Subject: Gantry robot for loading steel sheet

Hello,

We build loading cells for press and laser shops. For these we need a floor-standing three-axis gantry robot with a suction frame, which takes oiled steel sheets from a stack and lays them on the machine's table. We would take 60 a year.

The sheets measure up to 1.5 x 1.0 m and weigh up to 100 kg. The head should travel 2.3 m along the cell, 1.4 m across and 1.0 m up, and reach down to a stack 1.2 m above the floor. We need 0.9 m/s on the level and 0.6 m/s vertically, with sheets laid down to within ±0.5 mm each time. If air or mains fails, the sheet must stay up.

Everything, including what moves, must stay inside a fenced bay of 3.6 x 4.5 m under a 5 m ceiling. The floor is ordinary concrete, never quite level, and the slab is passed for a machine of 2 tonnes. Each cell gives you 400 V three-phase, 4.5 kW of rated drive power and air at 6 bar. The halls are dry but oily and dusty. Cells run two shifts, and nobody should have to go inside the fence for routine care more than once a month. Stop functions must satisfy EN ISO 13849-1.

Our price limit is 45,000 euros each, without the control cabinet. We know that you cut, weld, machine and paint in house, and buy in castings, forgings, extrusions, mouldings, printed parts, and drive and guide components as any machine builder does.

Please tell us what you would propose, and where you see risks.

Regards,
Purchasing, sheet-handling cells

---

**What the sheet asks of the cups**

I start at the sheet, because a dropped 100 kg plate is the worst thing this machine can do. I set the stopping ramps at 2 m/s² on both level axes and 1.5 m/s² vertically. If all three stop together, the cups must hold 100 x (9.81 + 1.5) = 1,131 N vertically and 100 x 2.83 = 283 N sideways. On oiled sheet I allow a friction of 0.5, so the sideways part costs 566 N of suction: 1.7 kN in all. Twelve 80 mm cups seal on about 76 mm; at -65 kPa they hold 12 x 295 N = 3.5 kN, twice the need. The vacuum switch frees the axes only at that level. Each cup has a flow valve, so one lying over a hole doesn't empty the others, and a check valve keeps the vacuum when air or power goes. With a cup over a hole it can't keep it long, since a shut flow valve still leaks 2 l/min.

The cups hang on sprung plungers with 25 mm of travel, under a frame of 40 mm aluminium profile, 1,330 x 900 mm. It stays within the outline of the largest sheet and weighs about 30 kg.

**A frame that stands still**

A portal on travelling legs would need no raised runways. But the bridge, carriage, ram, suction frame and sheet already come to about 245 + 115 + 51 + 30 + 100 = 541 kg. Two legs of some 205 kg would make that 951 kg, and at 1.5 m/s² they would ask 1.43 kN, all that my X drive gives continuously. So four columns stand still and carry two runways, and only the bridge travels.

Columns are 200 mm square tube and runways 180 x 200 mm, both with 6 mm walls. The hardest load is the bridge running into its stops, with 10 kN at each runway and 5 kN for each column. Treated as a cantilever, a column sees 5 kN x 2.58 m = 12.9 kN m, which is about 45 MPa. Walls of 8 mm would add about 180 kg of steel to the machine for stress that isn't there, and both price and slab speak against that.

The bridge is a closed 200 x 180 x 8 mm tube, since the ram hangs 235 mm behind its centre and twists it. The carried 296 kg gives at most 684 N m. At mid-span the tube twists by about 0.0001 rad, or 0.2 mm at the lowest cups. An open section of the same plate would be nearly 400 times softer in pure twist.

At 60 machines a year, S235 tube and plate, sawn, cut and welded in jigs, need no patterns. Welding pulls them out of true, so I leave stock on the joint faces and rail seats, and face and grind them afterwards.

**One motor for a 2.4 m wide bridge**

Screws lose on X. A 32 mm ball screw, 3 m between bearings, whips at about 430 rpm; even a 32 mm lead gives only 0.23 m/s. Helical racks of module 2 with 30-tooth pinions move 200 mm a turn, and a 10:1 reducer brings a 3,000 rpm servo to 1 m/s. I use them on all three axes, so pinion, drive plate and backlash setting are common.

| Axis | Motor | Needed to speed up | Rated force at the rack |
|---|---|---|---|
| X | 1.5 kW, 10:1 | 541 x 1.5 = 811 N | 1,423 N |
| Y | 1 kW, 10:1 | 296 x 1.5 = 444 N | 949 N |
| Z | 2 kW, 15:1 | 181 x (9.81 + 1) = 1,957 N | 2,761 N |

Friction comes on top of the level figures. The stopping ramps ask at most 1,082, 592 and 2,047 N. The three motors use exactly the 4.5 kW on offer.

Two X motors, one at each end, would keep the bridge squarer. They cost a second servo, reducer, pinion and 3 m rack, and the price limit decides for one. The far end is then dragged along by the guides. With the carriage at that end, starting at 1.5 m/s² makes a yaw moment of about 1.4 kN m. The two saddles' block pairs, 350 mm apart, take it with some 2 kN a block. How far the idle end lags must be measured.

The reducer's output bearings matter most on Z. At peak, tooth load is 8.9 kN, 55 mm beyond the flange. With bearing centres 29 mm apart, the front one sees 8.9 x 75.5 / 29 = 23 kN, and the thrust of the helical teeth adds up to 3 kN. A taper roller bearing 32008 X has a static rating of about 71 kN, so the reducer gets two of these, the front one in a nose that reaches toward the pinion.

Hydraulic absorbers catch a level axis that has lost its drive. The bridge at 1 m/s would bring 270 J to two of them, or about 300 J with what turns in the drive; each is rated 210 J. With the carriage at the driven end, the nearer would take about 215 J, slightly more than its rating. So the safety controller holds X to the 0.9 m/s asked for: 215 x 0.81 = 174 J. How the two share the blow must still be tested. The carriage brings about 160 J to one. Such a stop averages 20 m/s², for which the cups would need 5 kN, so a full sheet can slide off, and the fence must contain it; whether the buyer's fence can is still to be asked.

**Hanging the ram**

A one-piece ram rises to 4.49 m, which the ceiling allows, so I need no telescope. It is an aluminium extrusion, an 80 x 120 mm tube with wings for two rails and a ledge for the rack. It weighs about 27 kg. In steel it would weigh 50 kg more and push the lifting force to 2.5 kN, 90% of rated. Milling it from solid would start from a 118 kg block; 120 m of ram a year justifies a die. The front wall is 14 mm thick, because the stop blocks screw into it.

Main plate, two cheeks and rear plate close a box round the ram. They are 20 mm plates, screwed, then reamed together and dowelled.

The Z brake holds 12 N m. The load asks 1,776 N x 0.0318 m / 15 = 3.8 N m at the motor, so there is a factor of three. I add neither counterbalance nor fall arrester, which saves money and mass but leaves the brake and gearing as the only things that hold the ram. The buffers at its ends are for a slow arrival, not for a fall. People must stay out, and the ram is let down onto its stop before anyone works on its drive. Monthly care brings people under the ram, so the safety controller keeps the fence's gate locked until the ram, with no sheet on the cups, has crept onto its stop over clear floor and the drives are off. The encoder must read the stop's height, the lower limit switch, which sees the ram itself, must be covered, and the vacuum switch must show no vacuum. If the ram is stuck, the lock opens only with a key, and the ram and any sheet on it must be propped before anyone goes under them.

**Lines, building and care**

Chains carry cables and air along each axis. Two narrow ones arch over the carriage and hang beside the ram, one for air and one for signals. A pump feeds a distributor for each axis, which oils the guide blocks and a felt pinion on the rack. Each felt pinion lifts out through the slide's plate on its holder. Only the X pinion runs below 2.7 m, so only it gets a guard; at 60 a year that is sintered in nylon, without a mould.

The columns stand loose on pads and levelling screws until the bridge runs freely from end to end. Only then are the anchor holes drilled through the feet. The saddles get their dowels on the bench, so no pressing force passes through the guide blocks. The X drive, the carriage with its Y drive, the ram, the Z drive, the suction frame and the chains follow in that order.

**Against the brief**

- Payload 100 kg: met by calculation, with twice the needed suction in a ramped stop and rated force to spare on Z; the friction of 0.5 on oiled sheet is to be tested. A run into the absorbers can lose the sheet.
- Travel: met on each axis by itself, with 2.58, 1.58 and 1.18 m between the limit switches; missed as one open area with the largest sheet. The columns close the corners, so full cross travel is open over only about 1.9 m of the length, or 3.1 - 0.9 - 0.45 = 1.75 m with the suction frame up between the top gussets, and under the runways the suction frame can't rise all the way. A safety controller guards these zones, and stacks must be placed to suit. Can the buyer place them so? If not, the columns, 0.45 m long with their top gussets, must stand over 2.3 + 0.9 + 0.45 = 3.65 m apart lengthwise for the suction frame to pass, with longer runways. That fits the bay, but the runways still limit the rise. If the buyer needs the full rise there too, they must stand higher and the ram must be longer.
- Reach down to 1.2 m: met; the cups come to 1.10 m at the limit switch.
- Speed: met, 0.9 m/s along, 1 m/s across and 0.67 m/s vertical.
- ±0.5 mm: to be tested. Tooth play of 0.06 mm and 5 arcmin in the reducer (0.05 mm) are small, but I estimate that at full reach the cups give 2 to 3 mm for each kN sideways, so the ram must settle first.
- Bay and ceiling: met; with the largest sheet it sweeps 3.2 x 4.03 m, and is 4.49 m high.
- Mass under 2 tonnes: met by estimate. I specify 1,770 kg, which is what the pieces add up to. Longer runways would add 2 x 0.55 m x 34 kg/m = 37 kg. The first machine must be weighed.
- Supply: met, 400 V, 4.5 kW of motors, 6 bar.
- Sheet held on failure: missed if a cup lies over a hole or beyond a smaller sheet's edge, since the holding time will then be short. Each cup's hose needs a valve that springs shut when power goes or the vacuum drops; its tightness, its wiring, how it lets the sheet go again and how the gate's lock sees a sheet behind shut valves have to be worked out. Check valve and brake are there; holding time on an oily sheet that closes every cup is to be tested.
- Uneven concrete: levelled by screws and shims, and held by anchors. The 35 mm screws can lift a foot 19 mm and keep 16 mm of thread in it; the buyer must say whether the floor needs more. A run into the stops pulls at an anchor with up to 12.9 / 0.46 / 2 = 14 kN, so I need the slab's thickness and strength to choose the anchors.
- Monthly care: to be tested. The pump holds 0.15 l, and the rails have wipers but no bellows against dust. How much oil a month of two shifts takes, and how long guides, gearing and cups last, must be worked out.
- EN ISO 13849-1: to be assessed with the cabinet. Absolute safety encoders and a two-channel stop are planned.
- 45,000 euros: not costed. The single X drive, 6 mm walls, common drive parts and unmoulded guard serve it, but parts and hours must be added up before release.

**Next**

These changes aren't in the model below yet, and both hold up its release.

1. Ask how long a sheet must hang, and choose the cups' valves.
2. Settle the columns and the runways' height with the buyer.

design.py (build123d, millimetres) builds the pieces and their assembly, and ends with product, the parts list, where each made piece names the folder of its shop programs. Part 1 of 4:

FILE: design.py
"""Three-axis gantry robot with a suction frame for sheets.

The robot's X axis runs along the runways (y here), its Y axis along the bridge (x here), and Z is up.
It works behind a fence. The suction frame and the Z chains stand out from the ram, so a safety controller keeps them out of a zone round each column and under each runway.
The ram is let down onto its stop before the Z drive is worked on. Screws and nuts are set with thread locker.
"""
import math
from collections import defaultdict
from contextlib import contextmanager
from typing import NamedTuple

from build123d import *


UP, DOWN, RIGHT, LEFT, BACK, FRONT = (0, 0, 1), (0, 0, -1), (1, 0, 0), (-1, 0, 0), (0, 1, 0), (0, -1, 0)
SIDES = (-1, 1)
STANDING = (Align.CENTER, Align.CENTER, Align.MIN)
HANGING = (Align.CENTER, Align.CENTER, Align.MAX)

# ---------------------------------------------------------------- holes and screws

PITCH = {5: 0.8, 6: 1, 8: 1.25, 10: 1.5, 12: 1.75, 16: 2, 20: 2.5}
CLEARANCE = {5: 5.5, 6: 6.6, 8: 9, 10: 11, 12: 13.5, 16: 17.5}
COUNTERBORE = {6: 11, 8: 14, 10: 18, 12: 20}
COUNTERSINK = 2.24  # head of ISO 10642, in diameters
LEAD_IN = 0.5
EDGE_BREAK = 0.3  # on the cut edges of plate and sheet, by chamfer mill, grinder or tumbler; not drawn


class Holes(NamedTuple):
    """Like holes: their mouths, the way these look, and what the holes are for."""

    at: list
    out: tuple
    d: float
    depth: float
    kind: str = "plain"  # plain, tapped, reamed or bored
    screw: int = 0
    seat: float = 0  # depth of a counterbore
    sunk: bool = False
    blind: bool = False
    pitch: float = 0

    @property
    def drilled(self):
        """How deep the drill's full diameter goes."""
        return self.depth + self.blind * (2.5 * self.pitch or 0.5)


def clear(screw, at, out, depth, flush=False, **more):
    """Clearance holes; flush: counterbored for the socket head."""
    return Holes(at, out, CLEARANCE[screw], depth, screw=screw, **{"seat": flush * (screw + 0.5), **more})


def tapped(screw, at, out, depth, blind=False, pitch=0):
    return Holes(at, out, screw, depth, "tapped", screw, blind=blind, pitch=pitch or PITCH[screw])


def reamed(d, at, out, depth, blind=False):
    return Holes(at, out, d, depth, "reamed", blind=blind)


def spot(place, *point):
    return tuple(round(v, 6) for v in (place * Pos(*point)).position)


def heading(place, way):
    return tuple(round(v, 4) + 0.0 for v in (place * Pos(*way)).position - place.position)


def facing(point, out):
    """A place at the point, with its z along out."""
    return Location(Plane(point, z_dir=out))


def carried(holes, places, host, shift):
    """Mouths and direction of the holes of parts at places, as the host sees them, shifted outward."""
    moves = [host.inverse() * place for place in places]
    return [spot(move, *(Vector(p) + Vector(holes.out) * shift)) for move in moves for p in holes.at], heading(moves[0], holes.out)


def under(holes, places, host, depth, blind=False):
    """The host's tapped or reamed holes that continue those of the parts on it."""
    at, out = carried(holes, places, host, -holes.depth)
    return reamed(holes.d, at, out, depth, blind) if holes.kind == "reamed" else tapped(holes.screw, at, out, depth, blind)


def over(holes, places, host, thickness, flush=True):
    """The host's clearance holes over the tapped holes of the parts behind it."""
    return clear(holes.screw, *carried(holes, places, host, thickness), thickness, flush)


def relief(table, places, host, wall):
    """Holes in a tube's wall into which drill and tap run out from the pads on it."""
    return [Holes(*carried(holes, places, host, -holes.depth), CLEARANCE[holes.d], wall) for holes in table.values()]


def grid(xs, ys, z):
    return [(x, y, z) for x in xs for y in ys]


def corners(x, y, z):
    return grid((-x / 2, x / 2), (-y / 2, y / 2), z)


def mirrored(half):
    return half + [(-x, y) for x, y in reversed(half)]


def row(length, pitch):
    """Places at that pitch, centred on the length."""
    count = math.ceil(length / pitch)
    return [(k - (count - 1) / 2) * pitch for k in range(count)]


def on_circle(d, z):
    return corners(d / math.sqrt(2), d / math.sqrt(2), z)


# ---------------------------------------------------------------- axes

SPAN, BAY = 2400, 3100  # column centres across and along
BRIDGE_Y, RAM_X = -1180, -210  # where bridge and ram stand
X_RANGE, Y_RANGE, Z_RANGE = (-75, 2645), (-700, 1000), (-25, 1200)  # from stop to stop; on X and Y the shock absorbers work in the last 25
X_OVERRUN, Y_OVERRUN, Z_OVERRUN = 70, 60, 20  # from a limit switch to the end of travel
PAYLOAD = 100

# ---------------------------------------------------------------- bought guides, gearing and chains


class Guide(NamedTuple):
    """A profile rail with flanged ball blocks, ISO 12090."""

    rail_w: float
    rail_h: float
    screw: int
    seat: float
    pitch: float
    height: float
    block_w: float
    block_l: float
    body_w: float
    body_l: float
    gap: float
    flange: float
    block_screw: int
    pattern: tuple


GUIDE_30 = Guide(28, 26, 8, 12, 80, 42, 90, 97, 60, 70, 6, 16, 10, (72, 52))
GUIDE_25 = Guide(23, 22, 6, 9, 60, 36, 70, 84, 48, 58, 5.5, 14, 8, (57, 45))
GUIDE_PLAY = 0.03
X_RAIL_L, Y_RAIL_L, Z_RAIL_L = 3360, 2160, 1540
NIPPLE = (7, 10)  # the oil fitting on one end of each block


def rail_holes(guide, length):
    return clear(guide.screw, grid([0], row(length, guide.pitch), guide.rail_h), UP, guide.rail_h, seat=guide.seat)._replace(d=guide.screw + 1)


def block_holes(guide):
    return tapped(guide.block_screw, corners(*guide.pattern, guide.height), UP, guide.flange)


def block_nipple(guide, lead=0):
    """The mouth of a block's oil fitting, or a point before it."""
    return 0, guide.block_l / 2 + NIPPLE[1] + lead, (guide.rail_h + guide.height) / 2


def block_pair(rail, ys):
    """Two blocks on a rail, with their oil fittings toward each other."""
    return [rail * Pos(0, y, 0) * Rot(0, 0, turn) for y, turn in zip(ys, (0, 180))]


MODULE, HELIX, PRESSURE, BACKLASH = 2, 19.5283, 20, 0.06  # 200 mm to a turn of the pinion
PINION_TEETH, FELT_TEETH = 30, 18
TOOTH_PITCH = math.pi * MODULE / math.cos(math.radians(HELIX))
FLANK = math.atan(math.tan(math.radians(PRESSURE)) / math.cos(math.radians(HELIX)))
PINION_R, FELT_R = (teeth * TOOTH_PITCH / math.tau for teeth in (PINION_TEETH, FELT_TEETH))
RACK, RACK_HOLE, RACK_SCREWS, RACK_PIN, RACK_GAP = 24, 8, 125, 6, 8
RACK_LINE = RACK - MODULE
X_RACK_L, Y_RACK_L, Z_RACK_L = 3000, 1875, 1375
RACK_LENGTH = 1000  # the X and Y racks are butted from such lengths, and drawn as one


def rack_holes(length):
    """Each butted length has a dowel at both ends.

    The Z rack is one length. The ram's wall sets it straight and one dowel near its middle sets its height, so steel and aluminium don't fight over a second.
    """
    ends = [y - length / 2 for start in range(0, length, RACK_LENGTH) for y in (start + RACK_SCREWS / 4, min(start + RACK_LENGTH, length) - RACK_SCREWS / 4)]
    pins = [RACK_SCREWS / 2] if length == Z_RACK_L else ends
    return {"screws": clear(6, grid([RACK_HOLE], row(length, RACK_SCREWS), RACK), UP, RACK, seat=7)._replace(d=7),
            "pins": reamed(RACK_PIN, grid([RACK_HOLE], pins, RACK), UP, RACK)}


class Chain(NamedTuple):
    """An energy chain: its outer sizes, and the links in its long and its short straight run.

    Its bend lies about the origin toward -x, with the long run below and the short run above.
    """

    name: str
    width: float
    height: float
    pitch: float
    wall: float
    long: int
    short: int
    screws: float

    @property
    def radius(self):
        return self.pitch / 2 / math.sin(math.pi / 2 / BEND_LINKS)

    @property
    def end_holes(self):
        return clear(6, grid([CHAIN_END - 15], (-self.screws / 2, self.screws / 2), CHAIN_BAR - self.height / 2), UP, CHAIN_BAR)

    def end(self, run):
        """Where the end bracket of the "long" or the "short" run lies."""
        return Pos(self.long * self.pitch, 0, -self.radius) if run == "long" else Pos(self.short * self.pitch, 0, self.radius)

    def holes(self, run):
        return self.end_holes._replace(at=carried(self.end_holes, [self.end(run)], Pos(), 0)[0])

    def pins(self, turns):
        """x and z of each pin from the long run's end on, given the angles at the pins."""
        pins, angle = [(self.long * self.pitch, -self.radius)], 0
        for turn in turns[:-1]:
            angle += math.radians(turn)
            pins.append((pins[-1][0] - self.pitch * math.cos(angle), pins[-1][1] + self.pitch * math.sin(angle)))
        return pins

    def turns(self, travel=0):
        """The angle at each pin, once the short run's end has moved by travel."""
        middle, links = self.long + BEND_LINKS / 2 - travel / 2 / self.pitch, BEND_LINKS
        for _ in range(12):
            turns = [180 / links * min(max(links / 2 + 0.5 - abs(k - middle), 0), 1) for k in range(self.long + BEND_LINKS + self.short + 1)]
            x, z = self.pins(turns)[-1]
            middle += (x - self.short * self.pitch - travel) / 2 / self.pitch
            links -= (z - self.radius) * math.pi / 2 / self.pitch
        return turns


BEND_LINKS, LINK_TURN, LINK_PLAY, CHAIN_END, CHAIN_BAR = 7, 30, 0.2, 52, 6
COMB_T, COMB_PITCH, COMB_DROP = 6, 10, 6  # the cables are tied to a comb on each end bracket
X_CHAIN = Chain("Power chain", 125, 70, 70, 12, 26, 1, 60)
Y_CHAIN = X_CHAIN._replace(long=18, short=5)
SIGNAL_CHAIN = Chain("Signal chain", 100, 55, 56, 9, 25, 0, 60)
AIR_CHAIN = SIGNAL_CHAIN._replace(name="Air chain", width=50, screws=18)

# ---------------------------------------------------------------- the drive, alike on all axes
# Its origin is on the pinion's axis, on the outer face of the slide's plate; the rack lies toward -x and runs along y.

PLATE = 20  # saddles and carriage plates
RACK_Z = -PLATE - RACK_GAP - RACK
PINION_HOLE, FELT_HOLE, MESH_LIFT, FELT_AWAY = 100, 52, 4.5, 108
FELT_HOLDER, FELT_HOLDER_TAIL = (66, 34, 10), 44
PINION_L, PINION_HUB, END_WASHER = 40, 50, (42, 8)
DRIVE_PLATE, DRIVE_SCREWS, DRIVE_SLOT = (135, 170, 15), (100, 144), 6
JACK_BLOCK, JACK_X, JACK_L = (16, 60, 16), 80, 35
REDUCER, REDUCER_SPIGOT, REDUCER_BOLTS, OUTPUT_D, KEY = 115, 110, 130, 32, (10, 8, 32)  # key to DIN 6885
REDUCER_FLANGE, REDUCER_WAIST = 18, 130
MOTOR, MOTOR_SPIGOT, MOTOR_BOLTS, MOTOR_FLANGE, MOTOR_SHAFT = 100, 95, 115, 10, (19, 45)
OUTPUT_BEARING, INPUT_BEARING = (40, 68, 19), (30, 55, 13)  # taper rollers 32008 X, back to back, and a 6006
FRONT_BEARING, REAR_BEARING = (20, 47, 14), (15, 35, 11)  # 6204 and 6202
OUTPUT_BEARING_Z, INPUT_BEARING_Z, SEAL = (-18, 11), 62, (50, 72, 8)
SPIGOT_L, NOSE_D, NOSE_Z = 12, 86, OUTPUT_BEARING_Z[0] - SEAL[2]  # the reducer's nose brings its front bearing up to the pinion's hub
SUN_D, PLANET_D, RING_D, PLANET_PIN, PLANET_Z, PLANET_W = 9.6, 38.4, 104, 12, 39, 18  # 12, 48 and 108 teeth of module 0.8
BEVEL_Z, BEVEL_RATIO, BEVEL_R, BEVEL_NECK = 118, 1.5, 30, 115
STATOR, AIR_GAP, BRAKE_L, ENCODER = (86, 50), 0.5, 32, (50, 12)
RUNNING = 0.03  # play on the diameter of what turns inside a bought unit
SHOULDER_Z = RACK_Z + PINION_L - DRIVE_PLATE[2]  # of the output shaft, below the reducer's flange
SHAFT_END_Z = SHOULDER_Z - PINION_L + 1
POWER_PLUG, ENCODER_PLUG = (25, -22, 12), (25, 22, 9)  # their mouths, from the middle of the motor's end


class Drive(NamedTuple):
    watts: int
    torque: float  # rated, N m; the peak is three times this
    motor_l: float
    reducer_l: float
    ratio: float
    efficiency: float
    motor_turn: float
    lifts: bool = False  # with brake and right-angle input
    limit: float = math.inf  # mm/s, to which the safety controller holds the axis

    @property
    def input(self):
        """The motor's flange on the reducer."""
        return Location(Plane((0, -BEVEL_NECK, BEVEL_Z), x_dir=RIGHT, z_dir=FRONT)) if self.lifts else Pos(0, 0, self.reducer_l)

    @property
    def stack_end(self):
        return self.motor_l - 40 - self.lifts * BRAKE_L

    @property
    def felt(self):
        return Pos(FELT_R - PINION_R, -FELT_AWAY if self.lifts else FELT_AWAY, 0)


DRIVES = {"X": Drive(1500, 4.77, 160, 165, 10, 0.95, 90, limit=900), "Y": Drive(1000, 3.18, 130, 110, 10, 0.95, 90),
          "Z": Drive(2000, 6.37, 210, 165, 15, 0.92, 0, True)}
MOTOR_RPM = 3000
ON_DRIVE_PLATE = Pos(0, 0, DRIVE_PLATE[2])
REDUCER_HOLES = tapped(8, on_circle(REDUCER_BOLTS, 0), DOWN, 16)
MOTOR_HOLES = clear(8, on_circle(MOTOR_BOLTS, MOTOR_FLANGE), UP, MOTOR_FLANGE)
OUTPUT_HOLE = tapped(12, [(0, 0, SHAFT_END_Z)], DOWN, 26)
DRIVE_SLOTS = clear(8, corners(*DRIVE_SCREWS, DRIVE_PLATE[2]), UP, DRIVE_PLATE[2])
DRIVE_PLATE_HOLES = {"spigot": Holes([(0, 0, DRIVE_PLATE[2])], UP, REDUCER_SPIGOT, DRIVE_PLATE[2], "bored"),
                     "reducer": over(REDUCER_HOLES, [ON_DRIVE_PLATE], Pos(), DRIVE_PLATE[2])}
JACK_HOLES = {"screws": clear(6, grid([0], (-20, 20), JACK_BLOCK[2]), UP, JACK_BLOCK[2]),
              "jack": tapped(6, [(JACK_BLOCK[0] / 2, 0, JACK_BLOCK[2] / 2)], RIGHT, JACK_BLOCK[0])}

FELT_HOLDER_HOLES = {"screws": clear(6, grid([9 - FELT_HOLDER_TAIL], (-8.5, 8.5), FELT_HOLDER[2]), UP, FELT_HOLDER[2]),
                     "axle": tapped(10, [(0, 0, FELT_HOLDER[2])], UP, FELT_HOLDER[2])}
# Only the X pinion runs less than 2.7 m above the floor, so only it has a guard, which hangs under the saddle
GUARD_X, GUARD_Y, GUARD_H, GUARD_WALL, GUARD_FLANGE = (MODULE + 3 - PINION_R, 42), (-42, FELT_AWAY + 25), 44.5, 3, (21, 6)
SLEEVE_D, SLEEVE_COLLAR = 9, (14, 1.5)  # steel sleeves take the screws' force off the nylon
GUARD_HOLES = Holes(grid([GUARD_X[1] + 13], (-20, 110), -PLATE - GUARD_FLANGE[1]), DOWN, SLEEVE_D + 0.4, GUARD_FLANGE[1])
SLEEVE_HOLE = clear(6, [(0, 0, SLEEVE_COLLAR[1])], UP, SLEEVE_COLLAR[1] + GUARD_FLANGE[1])


def drive_holes(axis, drive, host):
    """What the slide's plate has for a drive, apart from the openings for its pinions."""
    return {"drive": under(DRIVE_SLOTS, [drive], host, PLATE), "jack": under(JACK_HOLES["screws"], [drive * Pos(JACK_X, 0, 0)], host, PLATE),
            "felt": under(FELT_HOLDER_HOLES["screws"], [drive * DRIVES[axis].felt], host, PLATE)}


def rack_place(drive, middle):
    """The rack that meshes with a drive; middle: how far along the drive's y its middle lies."""
    return drive * Pos(-PINION_R - RACK_LINE, middle, RACK_Z)


# ---------------------------------------------------------------- stops, switches and boxes

POST_D, POST_HEAD, POST_NECK, POST_CHAMFER = 40, 24, 32, 3
POST_HEIGHTS = {"Stop post": 38, "Short stop post": 28}  # on the runways, and on the bridge
STOP_PAD = (36, 60, 12)
POST_HOLES = {name: clear(12, [(0, 0, height)], UP, height, flush=True) for name, height in POST_HEIGHTS.items()}
STOP_PAD_HOLES = {"post": under(POST_HOLES["Stop post"], [Pos()], Pos(), STOP_PAD[2])}
# Hydraulic shock absorbers hang under the saddles and the top plate, and meet the posts. Each takes 210 J at 10 kN. With the payload
# the bridge brings 243 J at 0.9 m/s to two of them, and the carriage 160 J at 1 m/s to one. Their origin is on the nose, which ends the travel
ABSORBER_D, ABSORBER_PITCH, ABSORBER_L, ABSORBER_STROKE, ABSORBER_THREAD, ABSORBER_FORCE = 25, 1.5, 105, 25, 25, 10000
ABSORBER_ROD, PISTON_D, PISTON_Z, RETURN_SPRING = 14, 18, (-20, -10), (10, 13, 75)
ABSORBER_NUT = (27, 4)  # across flats and high: it locks the absorber against its holder, and its corners clear the plate at any angle
HOLDER, HOLDER_L, IN_HOLDER = 32, 85, Pos(0, 0, ABSORBER_THREAD - ABSORBER_L)
HOLDER_HOLES = {"absorber": tapped(ABSORBER_D, [(0, 0, 0)], UP, ABSORBER_THREAD + 2, True, ABSORBER_PITCH),
                "screws": tapped(12, [(0, HOLDER / 2, z) for z in (-50, -73)], BACK, HOLDER)}
DOG, SWITCH_D, SWITCH_L, SWITCH_TAIL, SWITCH_GAP = (14, 110, 5), 12, 75, 8, 2  # a dog keeps its switches covered to the end of travel
SWITCH_PITCH, DOG_TRACKS = 28, 20  # along and across the travel
DOG_HOLES = clear(5, grid([0], (-40, 40), DOG[2]), UP, DOG[2], sunk=True)
LUG = 6  # of bought boxes
IO_BOX, PUMP, EJECTOR, CONNECTOR_BOX = (50, 84, 24), (70, 120, 62), (60, 126, 34), (120, 260, 62)  # plain outsides for the bought boxes
IO_PORTS = grid((-13, 13), row(80, 20), IO_BOX[2] + 8)
PUMP_PORTS = grid(row(60, 15), [-35], PUMP[2] + 6)
DISTRIBUTOR = (22, 90, 22)  # one for each axis: it meters oil to the four blocks and the felt pinion
DISTRIBUTOR_PORTS = grid([0], row(84, 14), DISTRIBUTOR[2] + 6)  # the last is the inlet
EJECTOR_PORTS = {"air": (0, 50, EJECTOR[2] + 8), "signal": (18, 26, EJECTOR[2] + 8), "right": (18, -48, EJECTOR[2] + 8), "left": (EJECTOR[0] / 2 + 8, -48, 18)}


EARTH_D, EARTH_LUG = 5, (12, 1, 24)  # the lead; the ring terminal's width, thickness and reach
EARTH_HOLE = clear(6, [(0, 0, EARTH_LUG[1])], UP, EARTH_LUG[1])


def lug_holes(box):
    return clear(6, grid([0], [s * (box[1] / 2 + 8) for s in SIDES], LUG), UP, LUG)


def absorber(under_plate, way):
    """A shock absorber's place, from the point of the plate's underside above its nose and the way that it looks."""
    return Location(Plane(Vector(under_plate) - Vector(0, 0, HOLDER / 2), x_dir=Vector(UP).cross(Vector(way)), z_dir=way))


def holder_holes(absorbers, host):
    return over(HOLDER_HOLES["screws"], [at * IN_HOLDER for at in absorbers], host, PLATE)


# Each limit switch has a track and a dog of its own. The home switch runs ahead of the limit switch at the end where the axis homes.
# A sensing place lies among the three switches, on their plate's outer face; they move along its y as seen from the dogs, and home toward its -y.
SWITCH_SPOTS = {"home": (DOG_TRACKS / 2, -SWITCH_PITCH / 2), "near limit": (DOG_TRACKS / 2, SWITCH_PITCH / 2), "far limit": (-DOG_TRACKS / 2, 0)}


def switch_holes(sensing, host):
    at = host.inverse() * sensing
    return tapped(SWITCH_D, [spot(at, x, y, 0) for x, y in SWITCH_SPOTS.values()], heading(at, UP), PLATE, pitch=1)


def dog_places(sensing, reach, travel, overrun):
    """reach: from the sensing place to the face that carries the dogs; travel: its ends along that place's y."""
    return [sensing * Pos(*SWITCH_SPOTS[name], -reach) * Pos(0, end + s * (DOG[1] / 2 - overrun), 0) for name, s, end in zip(("near limit", "far limit"), SIDES, travel)]


# ---------------------------------------------------------------- columns and runways

COLUMN, TUBE_WALL, TUBE_R = 200, 6, 12
FACE_STOCK = 1  # milled off the joint faces of caps, seats and bridge feet once they are welded on
FOOT, CAP, SEAT_T, PLATE_R = (450, 550, 35), (400, 500, 30 - FACE_STOCK), 25 - FACE_STOCK, 5
RUNWAY_Z = 2380
COLUMN_H = RUNWAY_Z - SEAT_T
COLUMN_WINDOW, SEAT_WINDOW = (160, 160), (120, 320)  # they lighten the plates
GUSSET_T = 15
GUSSETS = {"Long foot gusset": (165, 360, 60, 22), "Short foot gusset": (117, 360, 60, 22),
           "Long cap gusset": (125, 255, 35, 8), "Short cap gusset": (90, 255, 35, 8)}  # reach, height, toe, tip
ANCHORS, ANCHOR_HOLE, ANCHOR_L = (360, 460), 24, 65  # the anchor's length in the floor is left out
LEVELLER_D, LEVELLER_AWAY = 16, 75  # two sunk levelling screws beside each anchor
FLOOR_PAD, FLOOR_PAD_T, FLOOR_PAD_EDGE = 125, 5, 30  # under each corner: it takes the levelling screws' tips, and the shims on which the anchor clamps the foot
ON_PADS, FOOT_TOP = Pos(0, 0, FLOOR_PAD_T), FLOOR_PAD_T + FOOT[2]
FOOT_HOLES = {"anchors": Holes(corners(*ANCHORS, FOOT[2]), UP, ANCHOR_HOLE, FOOT[2], screw=20),
              "levellers": tapped(LEVELLER_D, corners(ANCHORS[0] - 2 * LEVELLER_AWAY, ANCHORS[1], FOOT[2]) + corners(ANCHORS[0], ANCHORS[1] - 2 * LEVELLER_AWAY, FOOT[2]), UP, FOOT[2])}
SEAT_HOLES = {"bolts": clear(16, corners(320, 400, SEAT_T), UP, SEAT_T), "pins": reamed(12, grid((-160, 160), [0], SEAT_T), UP, SEAT_T)}
ON_CAP = Pos(0, 0, CAP[2])
CAP_HOLES = {"bolts": clear(16, *carried(SEAT_HOLES["bolts"], [ON_CAP], Pos(), -SEAT_T), CAP[2]), "pins": under(SEAT_HOLES["pins"], [ON_CAP], Pos(), 18, True)}
COLUMN_TUBE_L = COLUMN_H - FOOT_TOP - CAP[2]

RUNWAY_W, RUNWAY_H, RUNWAY_L, END_CAP_T, END_CAP_HOLE = 180, 200, 3500, 6, 22
RUNWAY_TUBE_L = RUNWAY_L - 2 * END_CAP_T
RUNWAY_TOP = RUNWAY_Z + RUNWAY_H
IDLE_RUNWAY, DRIVEN_RUNWAY = (Pos(s * SPAN / 2, 0, RUNWAY_Z) for s in SIDES)
PAD_STOCK = 0.5  # ground off the pads once the beam is welded and straightened
RAIL_SHOULDER = 4.5  # the rail is pressed against it while its screws are tightened
X_PAD_L, Y_PAD_L = 560, 540  # each rail's pad is butted from lengths that the mill takes, and ground as one
X_RAIL_PAD, Y_RAIL_PAD, Y_RACK_PAD = (50, 11.5), (36, 9.5), (18, 11.5)  # width, height
X_RACK_PAD = (Y_RACK_PAD[0], X_RAIL_PAD[1] + GUIDE_30.height - RACK_GAP - RACK)
RACK_PAD_X = Y_RACK_PAD[0] / 2  # its middle from the rack's back: it ends 2 short of the pinion's tips
X_RAIL_X, X_RAIL_Y, X_RACK_X, X_RACK_Y = 1152, 30, 1202, -140
X_RAILS = [Pos(s * X_RAIL_X, X_RAIL_Y, RUNWAY_TOP + X_RAIL_PAD[1]) for s in SIDES]
X_RAIL_PADS = [[rail * Pos(0, y, 0) for y in row(X_RAIL_L, X_PAD_L)] for rail in X_RAILS]
X_BLOCK_Y = (-205, 145)  # from the bridge's middle
X_BLOCKS = [block_pair(rail, [BRIDGE_Y + y - X_RAIL_Y for y in X_BLOCK_Y]) for rail in X_RAILS]
SADDLE_Z = RUNWAY_TOP + X_RAIL_PAD[1] + GUIDE_30.height
X_DRIVE_Y = -337
X_DRIVE = Pos(X_RACK_X + RACK_LINE + PINION_R, BRIDGE_Y + X_DRIVE_Y, SADDLE_Z + PLATE)
GUARD_SLEEVES = [X_DRIVE * facing(p, DOWN) for p in GUARD_HOLES.at]
X_RACK = rack_place(X_DRIVE, X_RACK_Y - BRIDGE_Y - X_DRIVE_Y)
X_POST_X, X_POST_Y = ((-1216, -1216), (1184, 1248)), 1700  # front and back; on the driven runway the absorbers pass the rack on either side
X_POSTS = [[Pos(x, s * X_POST_Y, RUNWAY_TOP + STOP_PAD[2]) for x, s in zip(xs, SIDES)] for xs in X_POST_X]
SADDLE_FRONT, SADDLE_BACK = (s * (X_POST_Y - POST_D / 2) - end - BRIDGE_Y for s, end in zip(SIDES, X_RANGE))
X_ABSORBERS = [[absorber((x, BRIDGE_Y + y, SADDLE_Z), way) for x, y, way in zip(xs, (SADDLE_FRONT, SADDLE_BACK), (FRONT, BACK))] for xs in X_POST_X]
X_SENSING, X_SWITCH_REACH = Pos(SPAN / 2 + 56, BRIDGE_Y - 170, SADDLE_Z + PLATE), SADDLE_Z + PLATE - RUNWAY_TOP  # X homes to the front
X_DOGS = dog_places(X_SENSING, X_SWITCH_REACH, X_RANGE, X_OVERRUN)


def rail_pad_holes(guide, length, pad):
    """A pad's origin is the middle of its seat."""
    return {"rail": under(rail_holes(guide, length), [Pos()], Pos(), pad[1])}


def under_posts(posts, tube, wall):
    """Holes in a tube's wall under the stop pads."""
    return Holes(*carried(STOP_PAD_HOLES["post"], posts, tube, -STOP_PAD[2]), CLEARANCE[12], wall)


def rack_pad_holes(length, depth, blind):
    return {name: under(holes, [Pos(-RACK_PAD_X, 0, 0)], Pos(), depth, blind) for name, holes in rack_holes(length).items()}


X_RAIL_PAD_HOLES, X_RACK_PAD_HOLES = rail_pad_holes(GUIDE_30, X_PAD_L, X_RAIL_PAD), rack_pad_holes(X_RACK_L, 11, True)
Y_RAIL_PAD_HOLES, Y_RACK_PAD_HOLES = rail_pad_holes(GUIDE_25, Y_PAD_L, Y_RAIL_PAD), rack_pad_holes(Y_RACK_L, Y_RACK_PAD[1], False)


class Folded(NamedTuple):
    """A sheet piece: the middle line of its section in x and z, and where it starts and ends along y."""

    line: list
    t: float
    y: tuple

    @property
    def radius(self):
        return 1.5 * self.t


SHELF_T, BRACKET_T, HANGER_T, SHELF_SCREWS = 2, 4, 6, 290
X_SHELF_TOP, X_SHELF_W = RUNWAY_Z + 18, 172
X_SHELF_Y = (-1720, 370, 1720)  # the chain lies on the front shelf, and the supply comes in on the rear one
X_SHELF, REAR_SHELF = (Folded([(SHELF_T / 2, 45), (SHELF_T / 2, -SHELF_T / 2), (X_SHELF_W, -SHELF_T / 2), (X_SHELF_W, 18)], SHELF_T, ((a - b) / 2, (b - a) / 2))
                       for a, b in zip(X_SHELF_Y, X_SHELF_Y[1:]))
X_SHELF_AT, REAR_SHELF_AT = (Pos((SPAN + RUNWAY_W) / 2, (a + b) / 2, X_SHELF_TOP) for a, b in zip(X_SHELF_Y, X_SHELF_Y[1:]))
X_CHAIN_X, X_BEND_Y = 1392, -1510
X_CHAIN_AT = Pos(X_CHAIN_X, X_BEND_Y, X_SHELF_TOP + X_CHAIN.height / 2 + X_CHAIN.radius) * Rot(0, 0, 90)
CONNECTOR_BOX_Y = 650
CONNECTOR_BOX_AT = Pos(X_CHAIN_X, CONNECTOR_BOX_Y, X_SHELF_TOP)
AIR_INLET_AT, AIR_INLET_D = Pos(X_CHAIN_X + 50, 460, X_SHELF_TOP), 16  # the air comes in under the shelf, apart from the electrics
RUNWAY_EARTH = Location(Plane(((SPAN + RUNWAY_W) / 2, CONNECTOR_BOX_Y, X_SHELF_TOP + 95), x_dir=DOWN, z_dir=RIGHT))


def shelf_holes(shelf, height):
    """ISO 273 coarse, since the row is up to 2 m long."""
    return clear(6, [(SHELF_T, y, height) for y in row(2 * shelf.y[1], SHELF_SCREWS)], RIGHT, SHELF_T)._replace(d=7)


def through_sheet(holes, place, sheet, t=SHELF_T):
    return clear(holes.screw, *carried(holes, [place], sheet, -holes.depth), t)


X_SHELF_HOLES = {"wall": shelf_holes(X_SHELF, 30), "chain": through_sheet(X_CHAIN.holes("long"), X_CHAIN_AT, X_SHELF_AT)}
REAR_SHELF_HOLES = {"wall": shelf_holes(REAR_SHELF, 30), "box": through_sheet(lug_holes(CONNECTOR_BOX), CONNECTOR_BOX_AT, REAR_SHELF_AT),
                    "air": Holes([spot(REAR_SHELF_AT.inverse() * AIR_INLET_AT, 0, 0, 0)], UP, AIR_INLET_D + 0.5, SHELF_T)}
IDLE_RUNWAY_HOLES = {"pad": relief(X_RAIL_PAD_HOLES, X_RAIL_PADS[0], IDLE_RUNWAY, TUBE_WALL)[0], "posts": under_posts(X_POSTS[0], IDLE_RUNWAY, TUBE_WALL)}
DRIVEN_RUNWAY_HOLES = {"pad": relief(X_RAIL_PAD_HOLES, X_RAIL_PADS[1], DRIVEN_RUNWAY, TUBE_WALL)[0], "posts": under_posts(X_POSTS[1], DRIVEN_RUNWAY, TUBE_WALL),
                       "dogs": under(DOG_HOLES, X_DOGS, DRIVEN_RUNWAY, TUBE_WALL), "shelf": under(X_SHELF_HOLES["wall"], [X_SHELF_AT], DRIVEN_RUNWAY, TUBE_WALL),
                       "rear shelf": under(REAR_SHELF_HOLES["wall"], [REAR_SHELF_AT], DRIVEN_RUNWAY, TUBE_WALL), "earth": under(EARTH_HOLE, [RUNWAY_EARTH], DRIVEN_RUNWAY, TUBE_WALL)}

# ---------------------------------------------------------------- bridge
# Saddles and feet have their origin where the middles of bridge and runway cross.

BRIDGE_W, BRIDGE_H, BRIDGE_L, BRIDGE_WALL, BRIDGE_R = 200, 180, 2500, 8, 16
END_FRAME_T, END_COVER_T, END_WINDOW = 10, 3, (120, 100)
BRIDGE_TUBE_L = BRIDGE_L - 2 * (END_FRAME_T + END_COVER_T)
BRIDGE_FOOT_T = PLATE - FACE_STOCK
BRIDGE_MID = SADDLE_Z + PLATE + BRIDGE_FOOT_T + BRIDGE_H / 2
BRIDGE = Pos(0, BRIDGE_Y, BRIDGE_MID)
IDLE_SADDLE, DRIVEN_SADDLE = (Pos(s * SPAN / 2, BRIDGE_Y, SADDLE_Z) for s in SIDES)
IDLE_FOOT, DRIVEN_FOOT = (saddle * Pos(0, 0, PLATE) for saddle in (IDLE_SADDLE, DRIVEN_SADDLE))
IDLE_SADDLE_OUTLINE = [(-45, -315), (10, -315), (40, -255), (97, -255), (97, SADDLE_BACK), (-45, SADDLE_BACK)]
DRIVEN_SADDLE_OUTLINE = [(-34, SADDLE_FRONT), (125, SADDLE_FRONT), (125, -385), (146, -370), (146, -304), (125, -289), (125, -185), (84, -160),
                         (84, SADDLE_BACK), (-97, SADDLE_BACK), (-97, -250), (-34, -250)]
IDLE_FOOT_OUTLINE = [(-60, -225), (190, -225), (190, 80), (95, 80), (95, 200), (-60, 200)]
DRIVEN_FOOT_OUTLINE = [(-100, -155), (42, -155), (42, 200), (-100, 200)]
SADDLE_PIN, SADDLE_PIN_PROUD, FOOT_PIN_HOLE = 8, 14, 8.02  # the dowels are tight in the saddles; the feet's holes are eased, and slide over them
IDLE_FOOT_HOLES = {"screws": clear(10, grid((-32, 48), (-205, -140, 145), BRIDGE_FOOT_T), UP, BRIDGE_FOOT_T), "pins": reamed(FOOT_PIN_HOLE, grid([48], (-170, 175), 0), DOWN, BRIDGE_FOOT_T)}
DRIVEN_FOOT_HOLES = {"screws": clear(10, grid((-48, 22), (-132, 145), BRIDGE_FOOT_T), UP, BRIDGE_FOOT_T), "pins": reamed(FOOT_PIN_HOLE, grid([-75], (-132, 145), 0), DOWN, BRIDGE_FOOT_T)}
RIB, RIB_T, DOUBLER, PLUG_WELDS = (85, 165, 18, 12), 12, (50, 170, 8), ((-13, 150), (13, 150))
RIBS = [(-1212, -1), (-1112, -1), (-1212, 1), (1186, 1)]  # x, and the side of the bridge
END_COVER_HOLES = {"screws": clear(6, corners(BRIDGE_W - 50, BRIDGE_H - 50, END_COVER_T), UP, END_COVER_T)}
END_FRAME_HOLES = {"screws": under(END_COVER_HOLES["screws"], [Pos(0, 0, END_FRAME_T)], Pos(), END_FRAME_T)}

X_BRACKET_RISE = X_CHAIN_AT.position.Z + X_CHAIN.radius - X_CHAIN.height / 2 - SADDLE_Z - PLATE
X_BRACKET = Folded([(-42, BRACKET_T / 2), (0, BRACKET_T / 2), (0, X_BRACKET_RISE - BRACKET_T / 2), (138, X_BRACKET_RISE - BRACKET_T / 2)], BRACKET_T, (-28, 28))
X_BRACKET_AT = Pos(1316, -1402, SADDLE_Z + PLATE)
BRACKET_FOOT = clear(6, grid([-28], (-15, 15), BRACKET_T), UP, BRACKET_T)
X_BRACKET_HOLES = {"foot": BRACKET_FOOT, "chain": through_sheet(X_CHAIN.holes("short"), X_CHAIN_AT, X_BRACKET_AT, BRACKET_T)}


def saddle_holes(saddle, blocks, absorbers, foot):
    return {"blocks": over(block_holes(GUIDE_30), blocks, saddle, PLATE), "holders": holder_holes(absorbers, saddle),
            "screws": under(foot["screws"], [Pos(0, 0, PLATE)], Pos(), PLATE), "pins": reamed(SADDLE_PIN, [(x, y, PLATE) for x, y, _ in foot["pins"].at], UP, PLATE)}


IDLE_SADDLE_HOLES = saddle_holes(IDLE_SADDLE, X_BLOCKS[0], X_ABSORBERS[0], IDLE_FOOT_HOLES)
DRIVEN_SADDLE_HOLES = {**saddle_holes(DRIVEN_SADDLE, X_BLOCKS[1], X_ABSORBERS[1], DRIVEN_FOOT_HOLES), **drive_holes("X", X_DRIVE, DRIVEN_SADDLE),
                       "bracket": under(BRACKET_FOOT, [X_BRACKET_AT], DRIVEN_SADDLE, PLATE), "guard": under(SLEEVE_HOLE, GUARD_SLEEVES, DRIVEN_SADDLE, PLATE),
                       "switches": switch_holes(X_SENSING, DRIVEN_SADDLE)}

# ---------------------------------------------------------------- carriage
# Its plates have their origin on the ram's axis, level with the middle of the bridge.

RAM_W, RAM_D, RAM_L, RAM_WALL, RAM_GAP = 80, 120, 1995, 8, 10
MAIN_BACK = -RAM_D / 2 - RAM_GAP
MAIN_FRONT = MAIN_BACK - PLATE
RAM_Y = BRIDGE_Y + BRIDGE_W / 2 + Y_RAIL_PAD[1] + GUIDE_25.height - MAIN_FRONT
CARRIAGE = Pos(RAM_X, RAM_Y, BRIDGE_MID)
Y_RAIL_X, Y_RAIL_Z, Y_BLOCK_X = -50, 52, 143
Y_RAILS = [BRIDGE * Location(Plane((Y_RAIL_X, BRIDGE_W / 2 + Y_RAIL_PAD[1], s * Y_RAIL_Z), x_dir=UP, z_dir=BACK)) for s in SIDES]
Y_RAIL_PADS = [rail * Pos(0, y, 0) for rail in Y_RAILS for y in row(Y_RAIL_L, Y_PAD_L)]
Y_BLOCKS = [block for rail in Y_RAILS for block in block_pair(rail, [RAM_X - Y_RAIL_X + s * Y_BLOCK_X for s in SIDES])]
TOP_Z = BRIDGE_H / 2 + Y_RACK_PAD[1] + RACK + RACK_GAP + PLATE  # the top plate's upper face
Y_DRIVE_X, Y_RACK_X = -33, -40
Y_DRIVE = Location(Plane((RAM_X + Y_DRIVE_X, BRIDGE_Y, BRIDGE_MID + TOP_Z), x_dir=FRONT, z_dir=UP))
Y_RACK = rack_place(Y_DRIVE, Y_RACK_X - RAM_X - Y_DRIVE_X)

# Main plate, two cheeks and rear plate make a closed box round the ram.
MAIN_HALF, MAIN_Z, TONGUE_HALF, TONGUE_Z = 180, (-94, 321), 40, -204
MAIN_SIDE = [(TONGUE_HALF, TONGUE_Z), (TONGUE_HALF + 40, MAIN_Z[0]), (MAIN_HALF, MAIN_Z[0]), (MAIN_HALF, MAIN_Z[1])]
MAIN_OUTLINE = MAIN_SIDE + [(-x, z) for x, z in reversed(MAIN_SIDE)]
TOP_LEFT, TOP_FRONT, EAR_X, EAR_Y = -130, -330, 350, -186
TOP_OUTLINE = [(TOP_LEFT, TOP_FRONT), (EAR_X, TOP_FRONT), (EAR_X, EAR_Y), (MAIN_HALF, EAR_Y), (MAIN_HALF, MAIN_FRONT), (TOP_LEFT, MAIN_FRONT)]
Y_POST_Y, Y_NOSE_X = 72, (-150, 200)  # the posts from the bridge's middle, and the absorbers' noses from the ram
Y_POSTS = [BRIDGE * Pos(RAM_X + x + end + s * POST_D / 2, Y_POST_Y, BRIDGE_H / 2 + STOP_PAD[2]) * Rot(0, 0, 90) for s, x, end in zip(SIDES, Y_NOSE_X, Y_RANGE)]
Y_ABSORBERS = [absorber((RAM_X + x, BRIDGE_Y + Y_POST_Y, BRIDGE_MID + TOP_Z - PLATE), way) for x, way in zip(Y_NOSE_X, (LEFT, RIGHT))]
WEB_X, WEB_T, WEB = 95, 15, (85, 85, 18, 18)
WEB_AT = CARRIAGE * Location(Plane((WEB_X, MAIN_FRONT, TOP_Z), x_dir=FRONT, z_dir=LEFT))

Z_RAIL_X, Z_BLOCK_Z, Z_PINION_Z = 77, (66, 276), 36  # heights
Z_SEAT = MAIN_BACK + GUIDE_25.height
Z_BLOCKS = [block for s in SIDES for block in block_pair(CARRIAGE * Location(Plane((s * Z_RAIL_X, Z_SEAT, 0), x_dir=RIGHT, z_dir=FRONT)), Z_BLOCK_Z)]
REAR_FRONT = RAM_D / 2 + RACK_GAP
Z_DRIVE = CARRIAGE * Location(Plane((RAM_W / 2 + RACK_LINE + PINION_R, REAR_FRONT + PLATE, Z_PINION_Z), x_dir=RIGHT, z_dir=BACK))
CHEEK_Z, CHEEK_NOTCH = (-64, MAIN_Z[1]), (28, 28, 76)  # the right cheek's notch lets the chain hanger by: its middle, width and top
CHEEK_OUTLINE = [(MAIN_FRONT, CHEEK_Z[0]), (REAR_FRONT, CHEEK_Z[0]), (REAR_FRONT, CHEEK_Z[1]), (MAIN_FRONT, CHEEK_Z[1])]
REAR_HALF, REAR_TOP = MAIN_HALF + PLATE + 4, Z_PINION_Z + FELT_AWAY + FELT_HOLE / 2 + PLATE
REAR_OUTLINE = mirrored([(REAR_HALF, CHEEK_Z[0]), (REAR_HALF, REAR_TOP)])
REAR_WINDOW, REAR_WINDOW_AT = (96, 120), (-124, 28)  # for the Y switches and their leads
Y_SENSING, Y_SWITCH_REACH = CARRIAGE * Location(Plane((-Y_BLOCK_X, MAIN_BACK, 0), x_dir=UP, z_dir=BACK)), PLATE + GUIDE_25.height + Y_RAIL_PAD[1]  # Y homes to the left
Z_SENSING, Z_SWITCH_REACH = CARRIAGE * Location(Plane((0, REAR_FRONT + PLATE, 6), x_dir=LEFT, z_dir=BACK)), PLATE + RACK_GAP  # Z homes upward, before X and Y
Y_DOGS = dog_places(Y_SENSING, Y_SWITCH_REACH, Y_RANGE, Y_OVERRUN)
Z_DOGS = dog_places(Z_SENSING, Z_SWITCH_REACH, (-Z_RANGE[1], -Z_RANGE[0]), Z_OVERRUN)
CARRIAGE_BOX_AT = CARRIAGE * Location(Plane((-105, REAR_FRONT + PLATE, 140), x_dir=UP, z_dir=BACK))
DISTRIBUTORS = {"X": BRIDGE * Location(Plane((1020, 0, -BRIDGE_H / 2), x_dir=LEFT, z_dir=DOWN)),
                **{axis: CARRIAGE * Location(Plane((0, MAIN_FRONT, z), x_dir=DOWN, z_dir=FRONT)) for axis, z in (("Y", 185), ("Z", 225))}}
Z_OIL_WAY, Z_OIL_Z, Y_OIL_WAY, Y_OIL_AT = 20, 200, (70, 22), (-14, -134)  # the oil lines' ways through main plate and top plate
BRIDGE_BOX_AT = BRIDGE * Location(Plane((1165, -BRIDGE_W / 2, 42), x_dir=UP, z_dir=FRONT))
BRIDGE_EARTHS = [BRIDGE * Location(Plane((x, -BRIDGE_W / 2, z), x_dir=RIGHT, z_dir=FRONT)) for x, z in ((1205, -8), (1125, -55))]  # in and out
CARRIAGE_EARTH = CARRIAGE * Pos(90, -315, TOP_Z)
EARTH_LUGS = [("frame", RUNWAY_EARTH), *(("bridge", at) for at in BRIDGE_EARTHS), ("carriage", CARRIAGE_EARTH)]
PUMP_AT = BRIDGE * Location(Plane((1100, BRIDGE_W / 2, 0), x_dir=LEFT, z_dir=BACK))

Y_SHELF_TOP, Y_SHELF_W = SADDLE_Z + 13, 148
Y_SHELF = Folded([(SHELF_T / 2, 78), (SHELF_T / 2, -SHELF_T / 2), (Y_SHELF_W, -SHELF_T / 2), (Y_SHELF_W, 15)], SHELF_T, (-1040, 1040))
Y_SHELF_AT = Pos(45, BRIDGE_Y - BRIDGE_W / 2, Y_SHELF_TOP) * Rot(0, 0, -90)
Y_CHAIN_Y, Y_BEND_X = -1357, RAM_X - 60
Y_CHAIN_AT = Pos(Y_BEND_X, Y_CHAIN_Y, Y_SHELF_TOP + Y_CHAIN.height / 2 + Y_CHAIN.radius)
Y_SHELF_HOLES = {"wall": shelf_holes(Y_SHELF, 62), "chain": through_sheet(Y_CHAIN.holes("long"), Y_CHAIN_AT, Y_SHELF_AT)}
Y_BRACKET_RISE = Y_CHAIN_AT.position.Z + Y_CHAIN.radius - Y_CHAIN.height / 2 - BRIDGE_MID - TOP_Z
Y_BRACKET = Folded([(-42, BRACKET_T / 2), (0, BRACKET_T / 2), (0, Y_BRACKET_RISE - BRACKET_T / 2), (145, Y_BRACKET_RISE - BRACKET_T / 2)], BRACKET_T, (-28, 28))
Y_BRACKET_AT = CARRIAGE * Pos(322, TOP_FRONT - 2, TOP_Z) * Rot(0, 0, -90)  # far enough right for the chain to follow the whole travel
Y_BRACKET_HOLES = {"foot": BRACKET_FOOT, "chain": through_sheet(Y_CHAIN.holes("short"), Y_CHAIN_AT, Y_BRACKET_AT, BRACKET_T)}

Z_CHAIN_X, ARCH_Z = (143, 257), 272  # air, signals
Z_CHAINS = [CARRIAGE * Location(Plane((x, -AIR_CHAIN.radius, ARCH_Z), x_dir=DOWN, z_dir=FRONT)) for x in Z_CHAIN_X]
Z_LEG_Y = -2 * AIR_CHAIN.radius


def z_chain_holes(end, host, t):
    air, signal = (through_sheet(chain.holes(end), place, host, t) for chain, place in zip((AIR_CHAIN, SIGNAL_CHAIN), Z_CHAINS))
    return air._replace(at=air.at + signal.at)


Z_BRACKET = Folded([(-38, BRACKET_T / 2), (-BRACKET_T / 2, BRACKET_T / 2), (-BRACKET_T / 2, 100)], BRACKET_T, (-95, 95))
Z_BRACKET_AT = CARRIAGE * Pos(212, Z_LEG_Y + AIR_CHAIN.height / 2, TOP_Z) * Rot(0, 0, -90)
Z_BRACKET_HOLES = {"foot": clear(6, grid([-26], (-80, 0, 80), BRACKET_T), UP, BRACKET_T), "chains": z_chain_holes("short", Z_BRACKET_AT, BRACKET_T)}

# The carriage's cables are tied to the cable plate, and pass between the two Z chains in the duct on the right cheek
CABLE_PLATE = Z_BRACKET._replace(line=[*Z_BRACKET.line[:2], (-BRACKET_T / 2, 135)], y=(-60, 60))
CABLE_PLATE_Y = -290
CABLE_PLATE_AT = CARRIAGE * Pos(230, CABLE_PLATE_Y, TOP_Z) * Rot(0, 0, 90)
CABLE_PLATE_HOLES = {"foot": clear(6, grid([-26], (-45, 45), BRACKET_T), UP, BRACKET_T),
                     "ties": Holes([(0, y, z) for y in (-48, 48) for z in (38, 60, 82, 104, 126)], RIGHT, 6, BRACKET_T)}
GAP_X = (Z_CHAIN_X[0] + AIR_CHAIN.width / 2 + Z_CHAIN_X[1] - SIGNAL_CHAIN.width / 2) / 2
DUCT, DUCT_WALL, DUCT_Y = 30, 2, (-285, 130)

DUCT_AT = CARRIAGE * Pos(GAP_X, 0, CHEEK_Z[1]) * Rot(0, 0, 90)
DUCT_HOLES = {"screws": clear(6, grid((-50, 45), [0], DUCT_WALL), UP, DUCT_WALL),
              "ties": Holes([(x, DUCT / 2, DUCT - 8) for x in range(DUCT_Y[0] + 15, DUCT_Y[1], 95)], BACK, 5, DUCT)}


def cheek_holes(side):
    """Those that take it to the main plate's edge."""
    mouths_at = lambda heights: [(side * (MAIN_HALF + PLATE), MAIN_BACK - PLATE / 2, z) for z in heights]
    return {"screws": clear(8, mouths_at((-52, 52, 164, 235, 305)), (side, 0, 0), PLATE, True), "pins": reamed(8, mouths_at((0, 270)), (side, 0, 0), PLATE)}


def rear_joint(*sides):
    """The rear plate's holes that take it to the cheeks' edges."""
    mouths_at = lambda heights: [(side * (MAIN_HALF + PLATE / 2), REAR_FRONT + PLATE, z) for side in sides for z in heights]
    return {"screws": clear(8, mouths_at((-45, 20, 100, 172)), BACK, PLATE, True), "pins": reamed(8, mouths_at((-15, 136)), BACK, PLATE)}


CHEEKS = {"Left cheek": -1, "Cheek": 1}
REAR_HOLES = {**rear_joint(*SIDES), **drive_holes("Z", Z_DRIVE, CARRIAGE), "switches": switch_holes(Z_SENSING, CARRIAGE),
              "box": under(lug_holes(IO_BOX), [CARRIAGE_BOX_AT], CARRIAGE, PLATE)}
MAIN_HOLES = {"y blocks": over(block_holes(GUIDE_25), Y_BLOCKS, CARRIAGE, PLATE), "z blocks": over(block_holes(GUIDE_25), Z_BLOCKS, CARRIAGE, PLATE),
              "top screws": clear(8, [(x, MAIN_BACK, TOP_Z - PLATE / 2) for x in (-110, -30, 50, 150)], BACK, PLATE, True),
              "top pins": reamed(8, [(x, MAIN_BACK, TOP_Z - PLATE / 2) for x in (-70, 110)], BACK, PLATE),
              "web": clear(8, [(WEB_X, MAIN_BACK, TOP_Z + 60)], BACK, PLATE, True), "switches": switch_holes(Y_SENSING, CARRIAGE),
              "distributors": under(lug_holes(DISTRIBUTOR), [DISTRIBUTORS[axis] for axis in "YZ"], CARRIAGE, PLATE),
              "oil": Holes([(s * Z_RAIL_X, MAIN_BACK, Z_OIL_Z) for s in SIDES], BACK, Z_OIL_WAY, PLATE)}
EDGE_THREAD, EDGE_PIN = 16, 12  # depths in the plates' edges


def in_edge(screws, pins):
    return {"edge screws": under(screws, [Pos()], Pos(), EDGE_THREAD, True), "edge pins": under(pins, [Pos()], Pos(), EDGE_PIN, True)}


MAIN_EDGE_HOLES = [holes for side in SIDES for holes in in_edge(**cheek_holes(side)).values()]
CHEEK_HOLES = {name: cheek_holes(side) | in_edge(**rear_joint(side)) for name, side in CHEEKS.items()}
CHEEK_HOLES["Cheek"]["duct"] = under(DUCT_HOLES["screws"], [DUCT_AT], CARRIAGE, 12, True)
TOP_HOLES = {**drive_holes("Y", Y_DRIVE, CARRIAGE), "y bracket": under(BRACKET_FOOT, [Y_BRACKET_AT], CARRIAGE, PLATE),
             "z bracket": under(Z_BRACKET_HOLES["foot"], [Z_BRACKET_AT], CARRIAGE, PLATE), "earth": under(EARTH_HOLE, [CARRIAGE_EARTH], CARRIAGE, PLATE),
             "cable plate": under(CABLE_PLATE_HOLES["foot"], [CABLE_PLATE_AT], CARRIAGE, PLATE), "holders": holder_holes(Y_ABSORBERS, CARRIAGE),
             "web": clear(8, [(WEB_X, MAIN_FRONT - y, TOP_Z - PLATE) for y in (25, 55)], DOWN, PLATE, True), **in_edge(MAIN_HOLES["top screws"], MAIN_HOLES["top pins"])}
WEB_HOLES = {"base": under(TOP_HOLES["web"], [CARRIAGE], WEB_AT, EDGE_THREAD, True), "back": under(MAIN_HOLES["web"], [CARRIAGE], WEB_AT, EDGE_THREAD, True)}

Y_RACK_PAD_AT = Y_RACK * Pos(RACK_PAD_X, 0, 0)
BRIDGE_HOLES = {"rail pads": relief(Y_RAIL_PAD_HOLES, Y_RAIL_PADS, BRIDGE, BRIDGE_WALL)[0],
                **dict(zip(("rack screws", "rack pins"), relief(Y_RACK_PAD_HOLES, [Y_RACK_PAD_AT], BRIDGE, BRIDGE_WALL))),
                "posts": under_posts(Y_POSTS, BRIDGE, BRIDGE_WALL), "dogs": under(DOG_HOLES, Y_DOGS, BRIDGE, BRIDGE_WALL),
                "shelf": under(Y_SHELF_HOLES["wall"], [Y_SHELF_AT], BRIDGE, BRIDGE_WALL), "box": under(lug_holes(IO_BOX), [BRIDGE_BOX_AT], BRIDGE, BRIDGE_WALL),
                "pump": under(lug_holes(PUMP), [PUMP_AT], BRIDGE, BRIDGE_WALL), "earth": under(EARTH_HOLE, BRIDGE_EARTHS, BRIDGE, BRIDGE_WALL),
                "distributor": under(lug_holes(DISTRIBUTOR), [DISTRIBUTORS["X"]], BRIDGE, BRIDGE_WALL)}

# ---------------------------------------------------------------- ram
# Its origin is the middle of its lower end.

TOOL_Z, FLANGE, FLANGE_T, RAM_CAP_T = 1250, 200, 15, 10
RAM_Z = TOOL_Z + 2 * FLANGE_T
RAM = Pos(RAM_X, RAM_Y, RAM_Z)
RAM_PORTS, PORT_BOSS = (56, 96), 10.5
RAM_FRONT_WALL = 14  # it takes the threads of the stop blocks
WING_X, WING_T, SHOULDER, WING_Z = 91, 16, 3, (290, 1840)
LEDGE_X, LEDGE_T, LEDGE_STOCK, LEDGE_Z, RUN_OUT_R = 58, 15.5, 0.5, (290, 290 + Z_RACK_L), 8.5
GROOVE_X, GROOVE_Z, GROOVE = 27, (1895, 1975), (6, 3)
Z_RAILS = [RAM * Location(Plane((s * Z_RAIL_X, Z_SEAT, sum(WING_Z) / 2), x_dir=RIGHT, z_dir=FRONT)) for s in SIDES]
Z_RACK = rack_place(Z_DRIVE, BRIDGE_MID + Z_PINION_Z - RAM_Z - sum(LEDGE_Z) / 2)
LEDGE_Y = RAM_D / 2 - RACK
STOP_BLOCK, STOP_BUFFER, STUD_L = (60, 45, 34), (28, 20), 10
STOP_HOLES = {"screws": clear(8, grid((-12, 12), (-33, -12), STOP_BLOCK[2]), UP, STOP_BLOCK[2], True),
              "buffer": tapped(8, [(0, 0, RAM_GAP + PLATE / 2)], BACK, STUD_L + 2, True)}
Z_STOPS = [CARRIAGE * Location(Plane((0, -RAM_D / 2, MAIN_Z[1] - Z_RANGE[0] + STOP_BUFFER[1]), x_dir=LEFT, z_dir=FRONT)),
           CARRIAGE * Location(Plane((0, -RAM_D / 2, TONGUE_Z - Z_RANGE[1] - STOP_BUFFER[1]), x_dir=RIGHT, z_dir=FRONT))]
HANGER_L, HANGER_H, HANGER_FOOT = 267, 128, 65
HANGER = Folded([(HANGER_T / 2, 58), (HANGER_T / 2, -HANGER_T / 2), (HANGER_L, -HANGER_T / 2)], HANGER_T, (0, HANGER_H))
HANGER_OUTLINE = [(0, 0), (85, 0), (150, 80), (HANGER_L - 6, 80), (HANGER_L, 86), (HANGER_L, HANGER_H - 6), (HANGER_L - 6, HANGER_H), (80, HANGER_H), (80, 80),
                  (65, HANGER_FOOT), (0, HANGER_FOOT)]
HANGER_AT = RAM * Location(Plane((RAM_W / 2, AIR_CHAIN.height / 2, 215), x_dir=RIGHT, z_dir=FRONT))
HANGER_HOLES = {"foot": clear(6, [(HANGER_T, y, 42) for y in (14, HANGER_FOOT - 14)], RIGHT, HANGER_T),
                "chains": tapped(6, *z_chain_holes("long", HANGER_AT, HANGER_T)[:2], HANGER_T)}
EJECTOR_AT = RAM * Location(Plane((RAM_W / 2, 0, 135), x_dir=BACK, z_dir=RIGHT))
FLANGE_AT = RAM * Pos(0, 0, -FLANGE_T)
FLANGE_HOLES = {"ram": clear(10, corners(*RAM_PORTS, 0), DOWN, FLANGE_T, True),
                "tool": clear(10, [p for p in grid((-80, 0, 80), (-80, 0, 80), FLANGE_T) if p[:2] != (0, 0)], UP, FLANGE_T),
                "pins": reamed(8, [(s * 80, s * 40, FLANGE_T) for s in SIDES], UP, FLANGE_T)}
RAM_CAP_AT = RAM * Pos(0, 0, RAM_L)
RAM_CAP_HOLES = {"screws": clear(10, corners(*RAM_PORTS, RAM_CAP_T), UP, RAM_CAP_T, sunk=True)}
RAM_HOLES = {"rails": under(rail_holes(GUIDE_25, Z_RAIL_L), Z_RAILS, RAM, WING_T - SHOULDER),
             **{f"rack {name}": under(holes, [Z_RACK], RAM, LEDGE_T) for name, holes in rack_holes(Z_RACK_L).items()},
             "stops": under(STOP_HOLES["screws"], Z_STOPS, RAM, RAM_FRONT_WALL), "dogs": under(DOG_HOLES, Z_DOGS, RAM, RAM_WALL),
             "hanger": under(HANGER_HOLES["foot"], [HANGER_AT], RAM, RAM_WALL), "ejector": under(lug_holes(EJECTOR), [EJECTOR_AT], RAM, RAM_WALL),
             "spare": tapped(6, [(x, -RAM_D / 2, z) for x in (-14, 14) for z in (135, 225)], FRONT, RAM_FRONT_WALL),  # for a tool's valves and sensors
             "lifting eye": tapped(8, [(RAM_W / 2, 0, RAM_L - 30)], RIGHT, RAM_WALL),
             "foot": under(FLANGE_HOLES["ram"], [FLANGE_AT], RAM, 30), "cap": under(RAM_CAP_HOLES["screws"], [RAM_CAP_AT], RAM, 24)}

# ---------------------------------------------------------------- suction frame
# Its origin is the middle of the bars' upper faces. A bar has its origin there too, and runs along y.

TOOL = Pos(RAM_X, RAM_Y, TOOL_Z)
BAR, BAR_R, BAR_CORE, BAR_WEB, BAR_WALL = 40, 2, 6.8, 6.5, 4.5  # profile 40 x 40 with two slots for M8 slot nuts
SLOT_HALF = [(4.1, 0), (4.1, -4.3), (10, -4.3), (10, -6.5), (4.5, -12)]
SLOT_NUT_HALF, SLOT_NUT_L = [(3.95, -2), (3.95, -4.3), (8, -4.3), (8, -7), (4.2, -11)], 20
BAR_VOID = [(BAR / 2 - BAR_WALL, 8), (17.5, 10), (17.5, 17.5), (12.5, 17.5), (12.5, 12.4), (BAR_WEB, 6.4)]
TOOL_L, TOOL_W, INNER_Y, CROSS_X = 1330, 900, 95, 222
SIDE_X, OUTER_Y = (TOOL_L - BAR) / 2, (TOOL_W - BAR) / 2
CROSS_Y = (OUTER_Y + INNER_Y) / 2
CUP_REACH, CORNER_CUP_X, INNER_CUP_X, CENTRE_CUP_Y = 45, 510, 165, 365
CUP_D, CUP_H, CUP_DROP, PLUNGER_TRAVEL = 80, 20, 150, 25
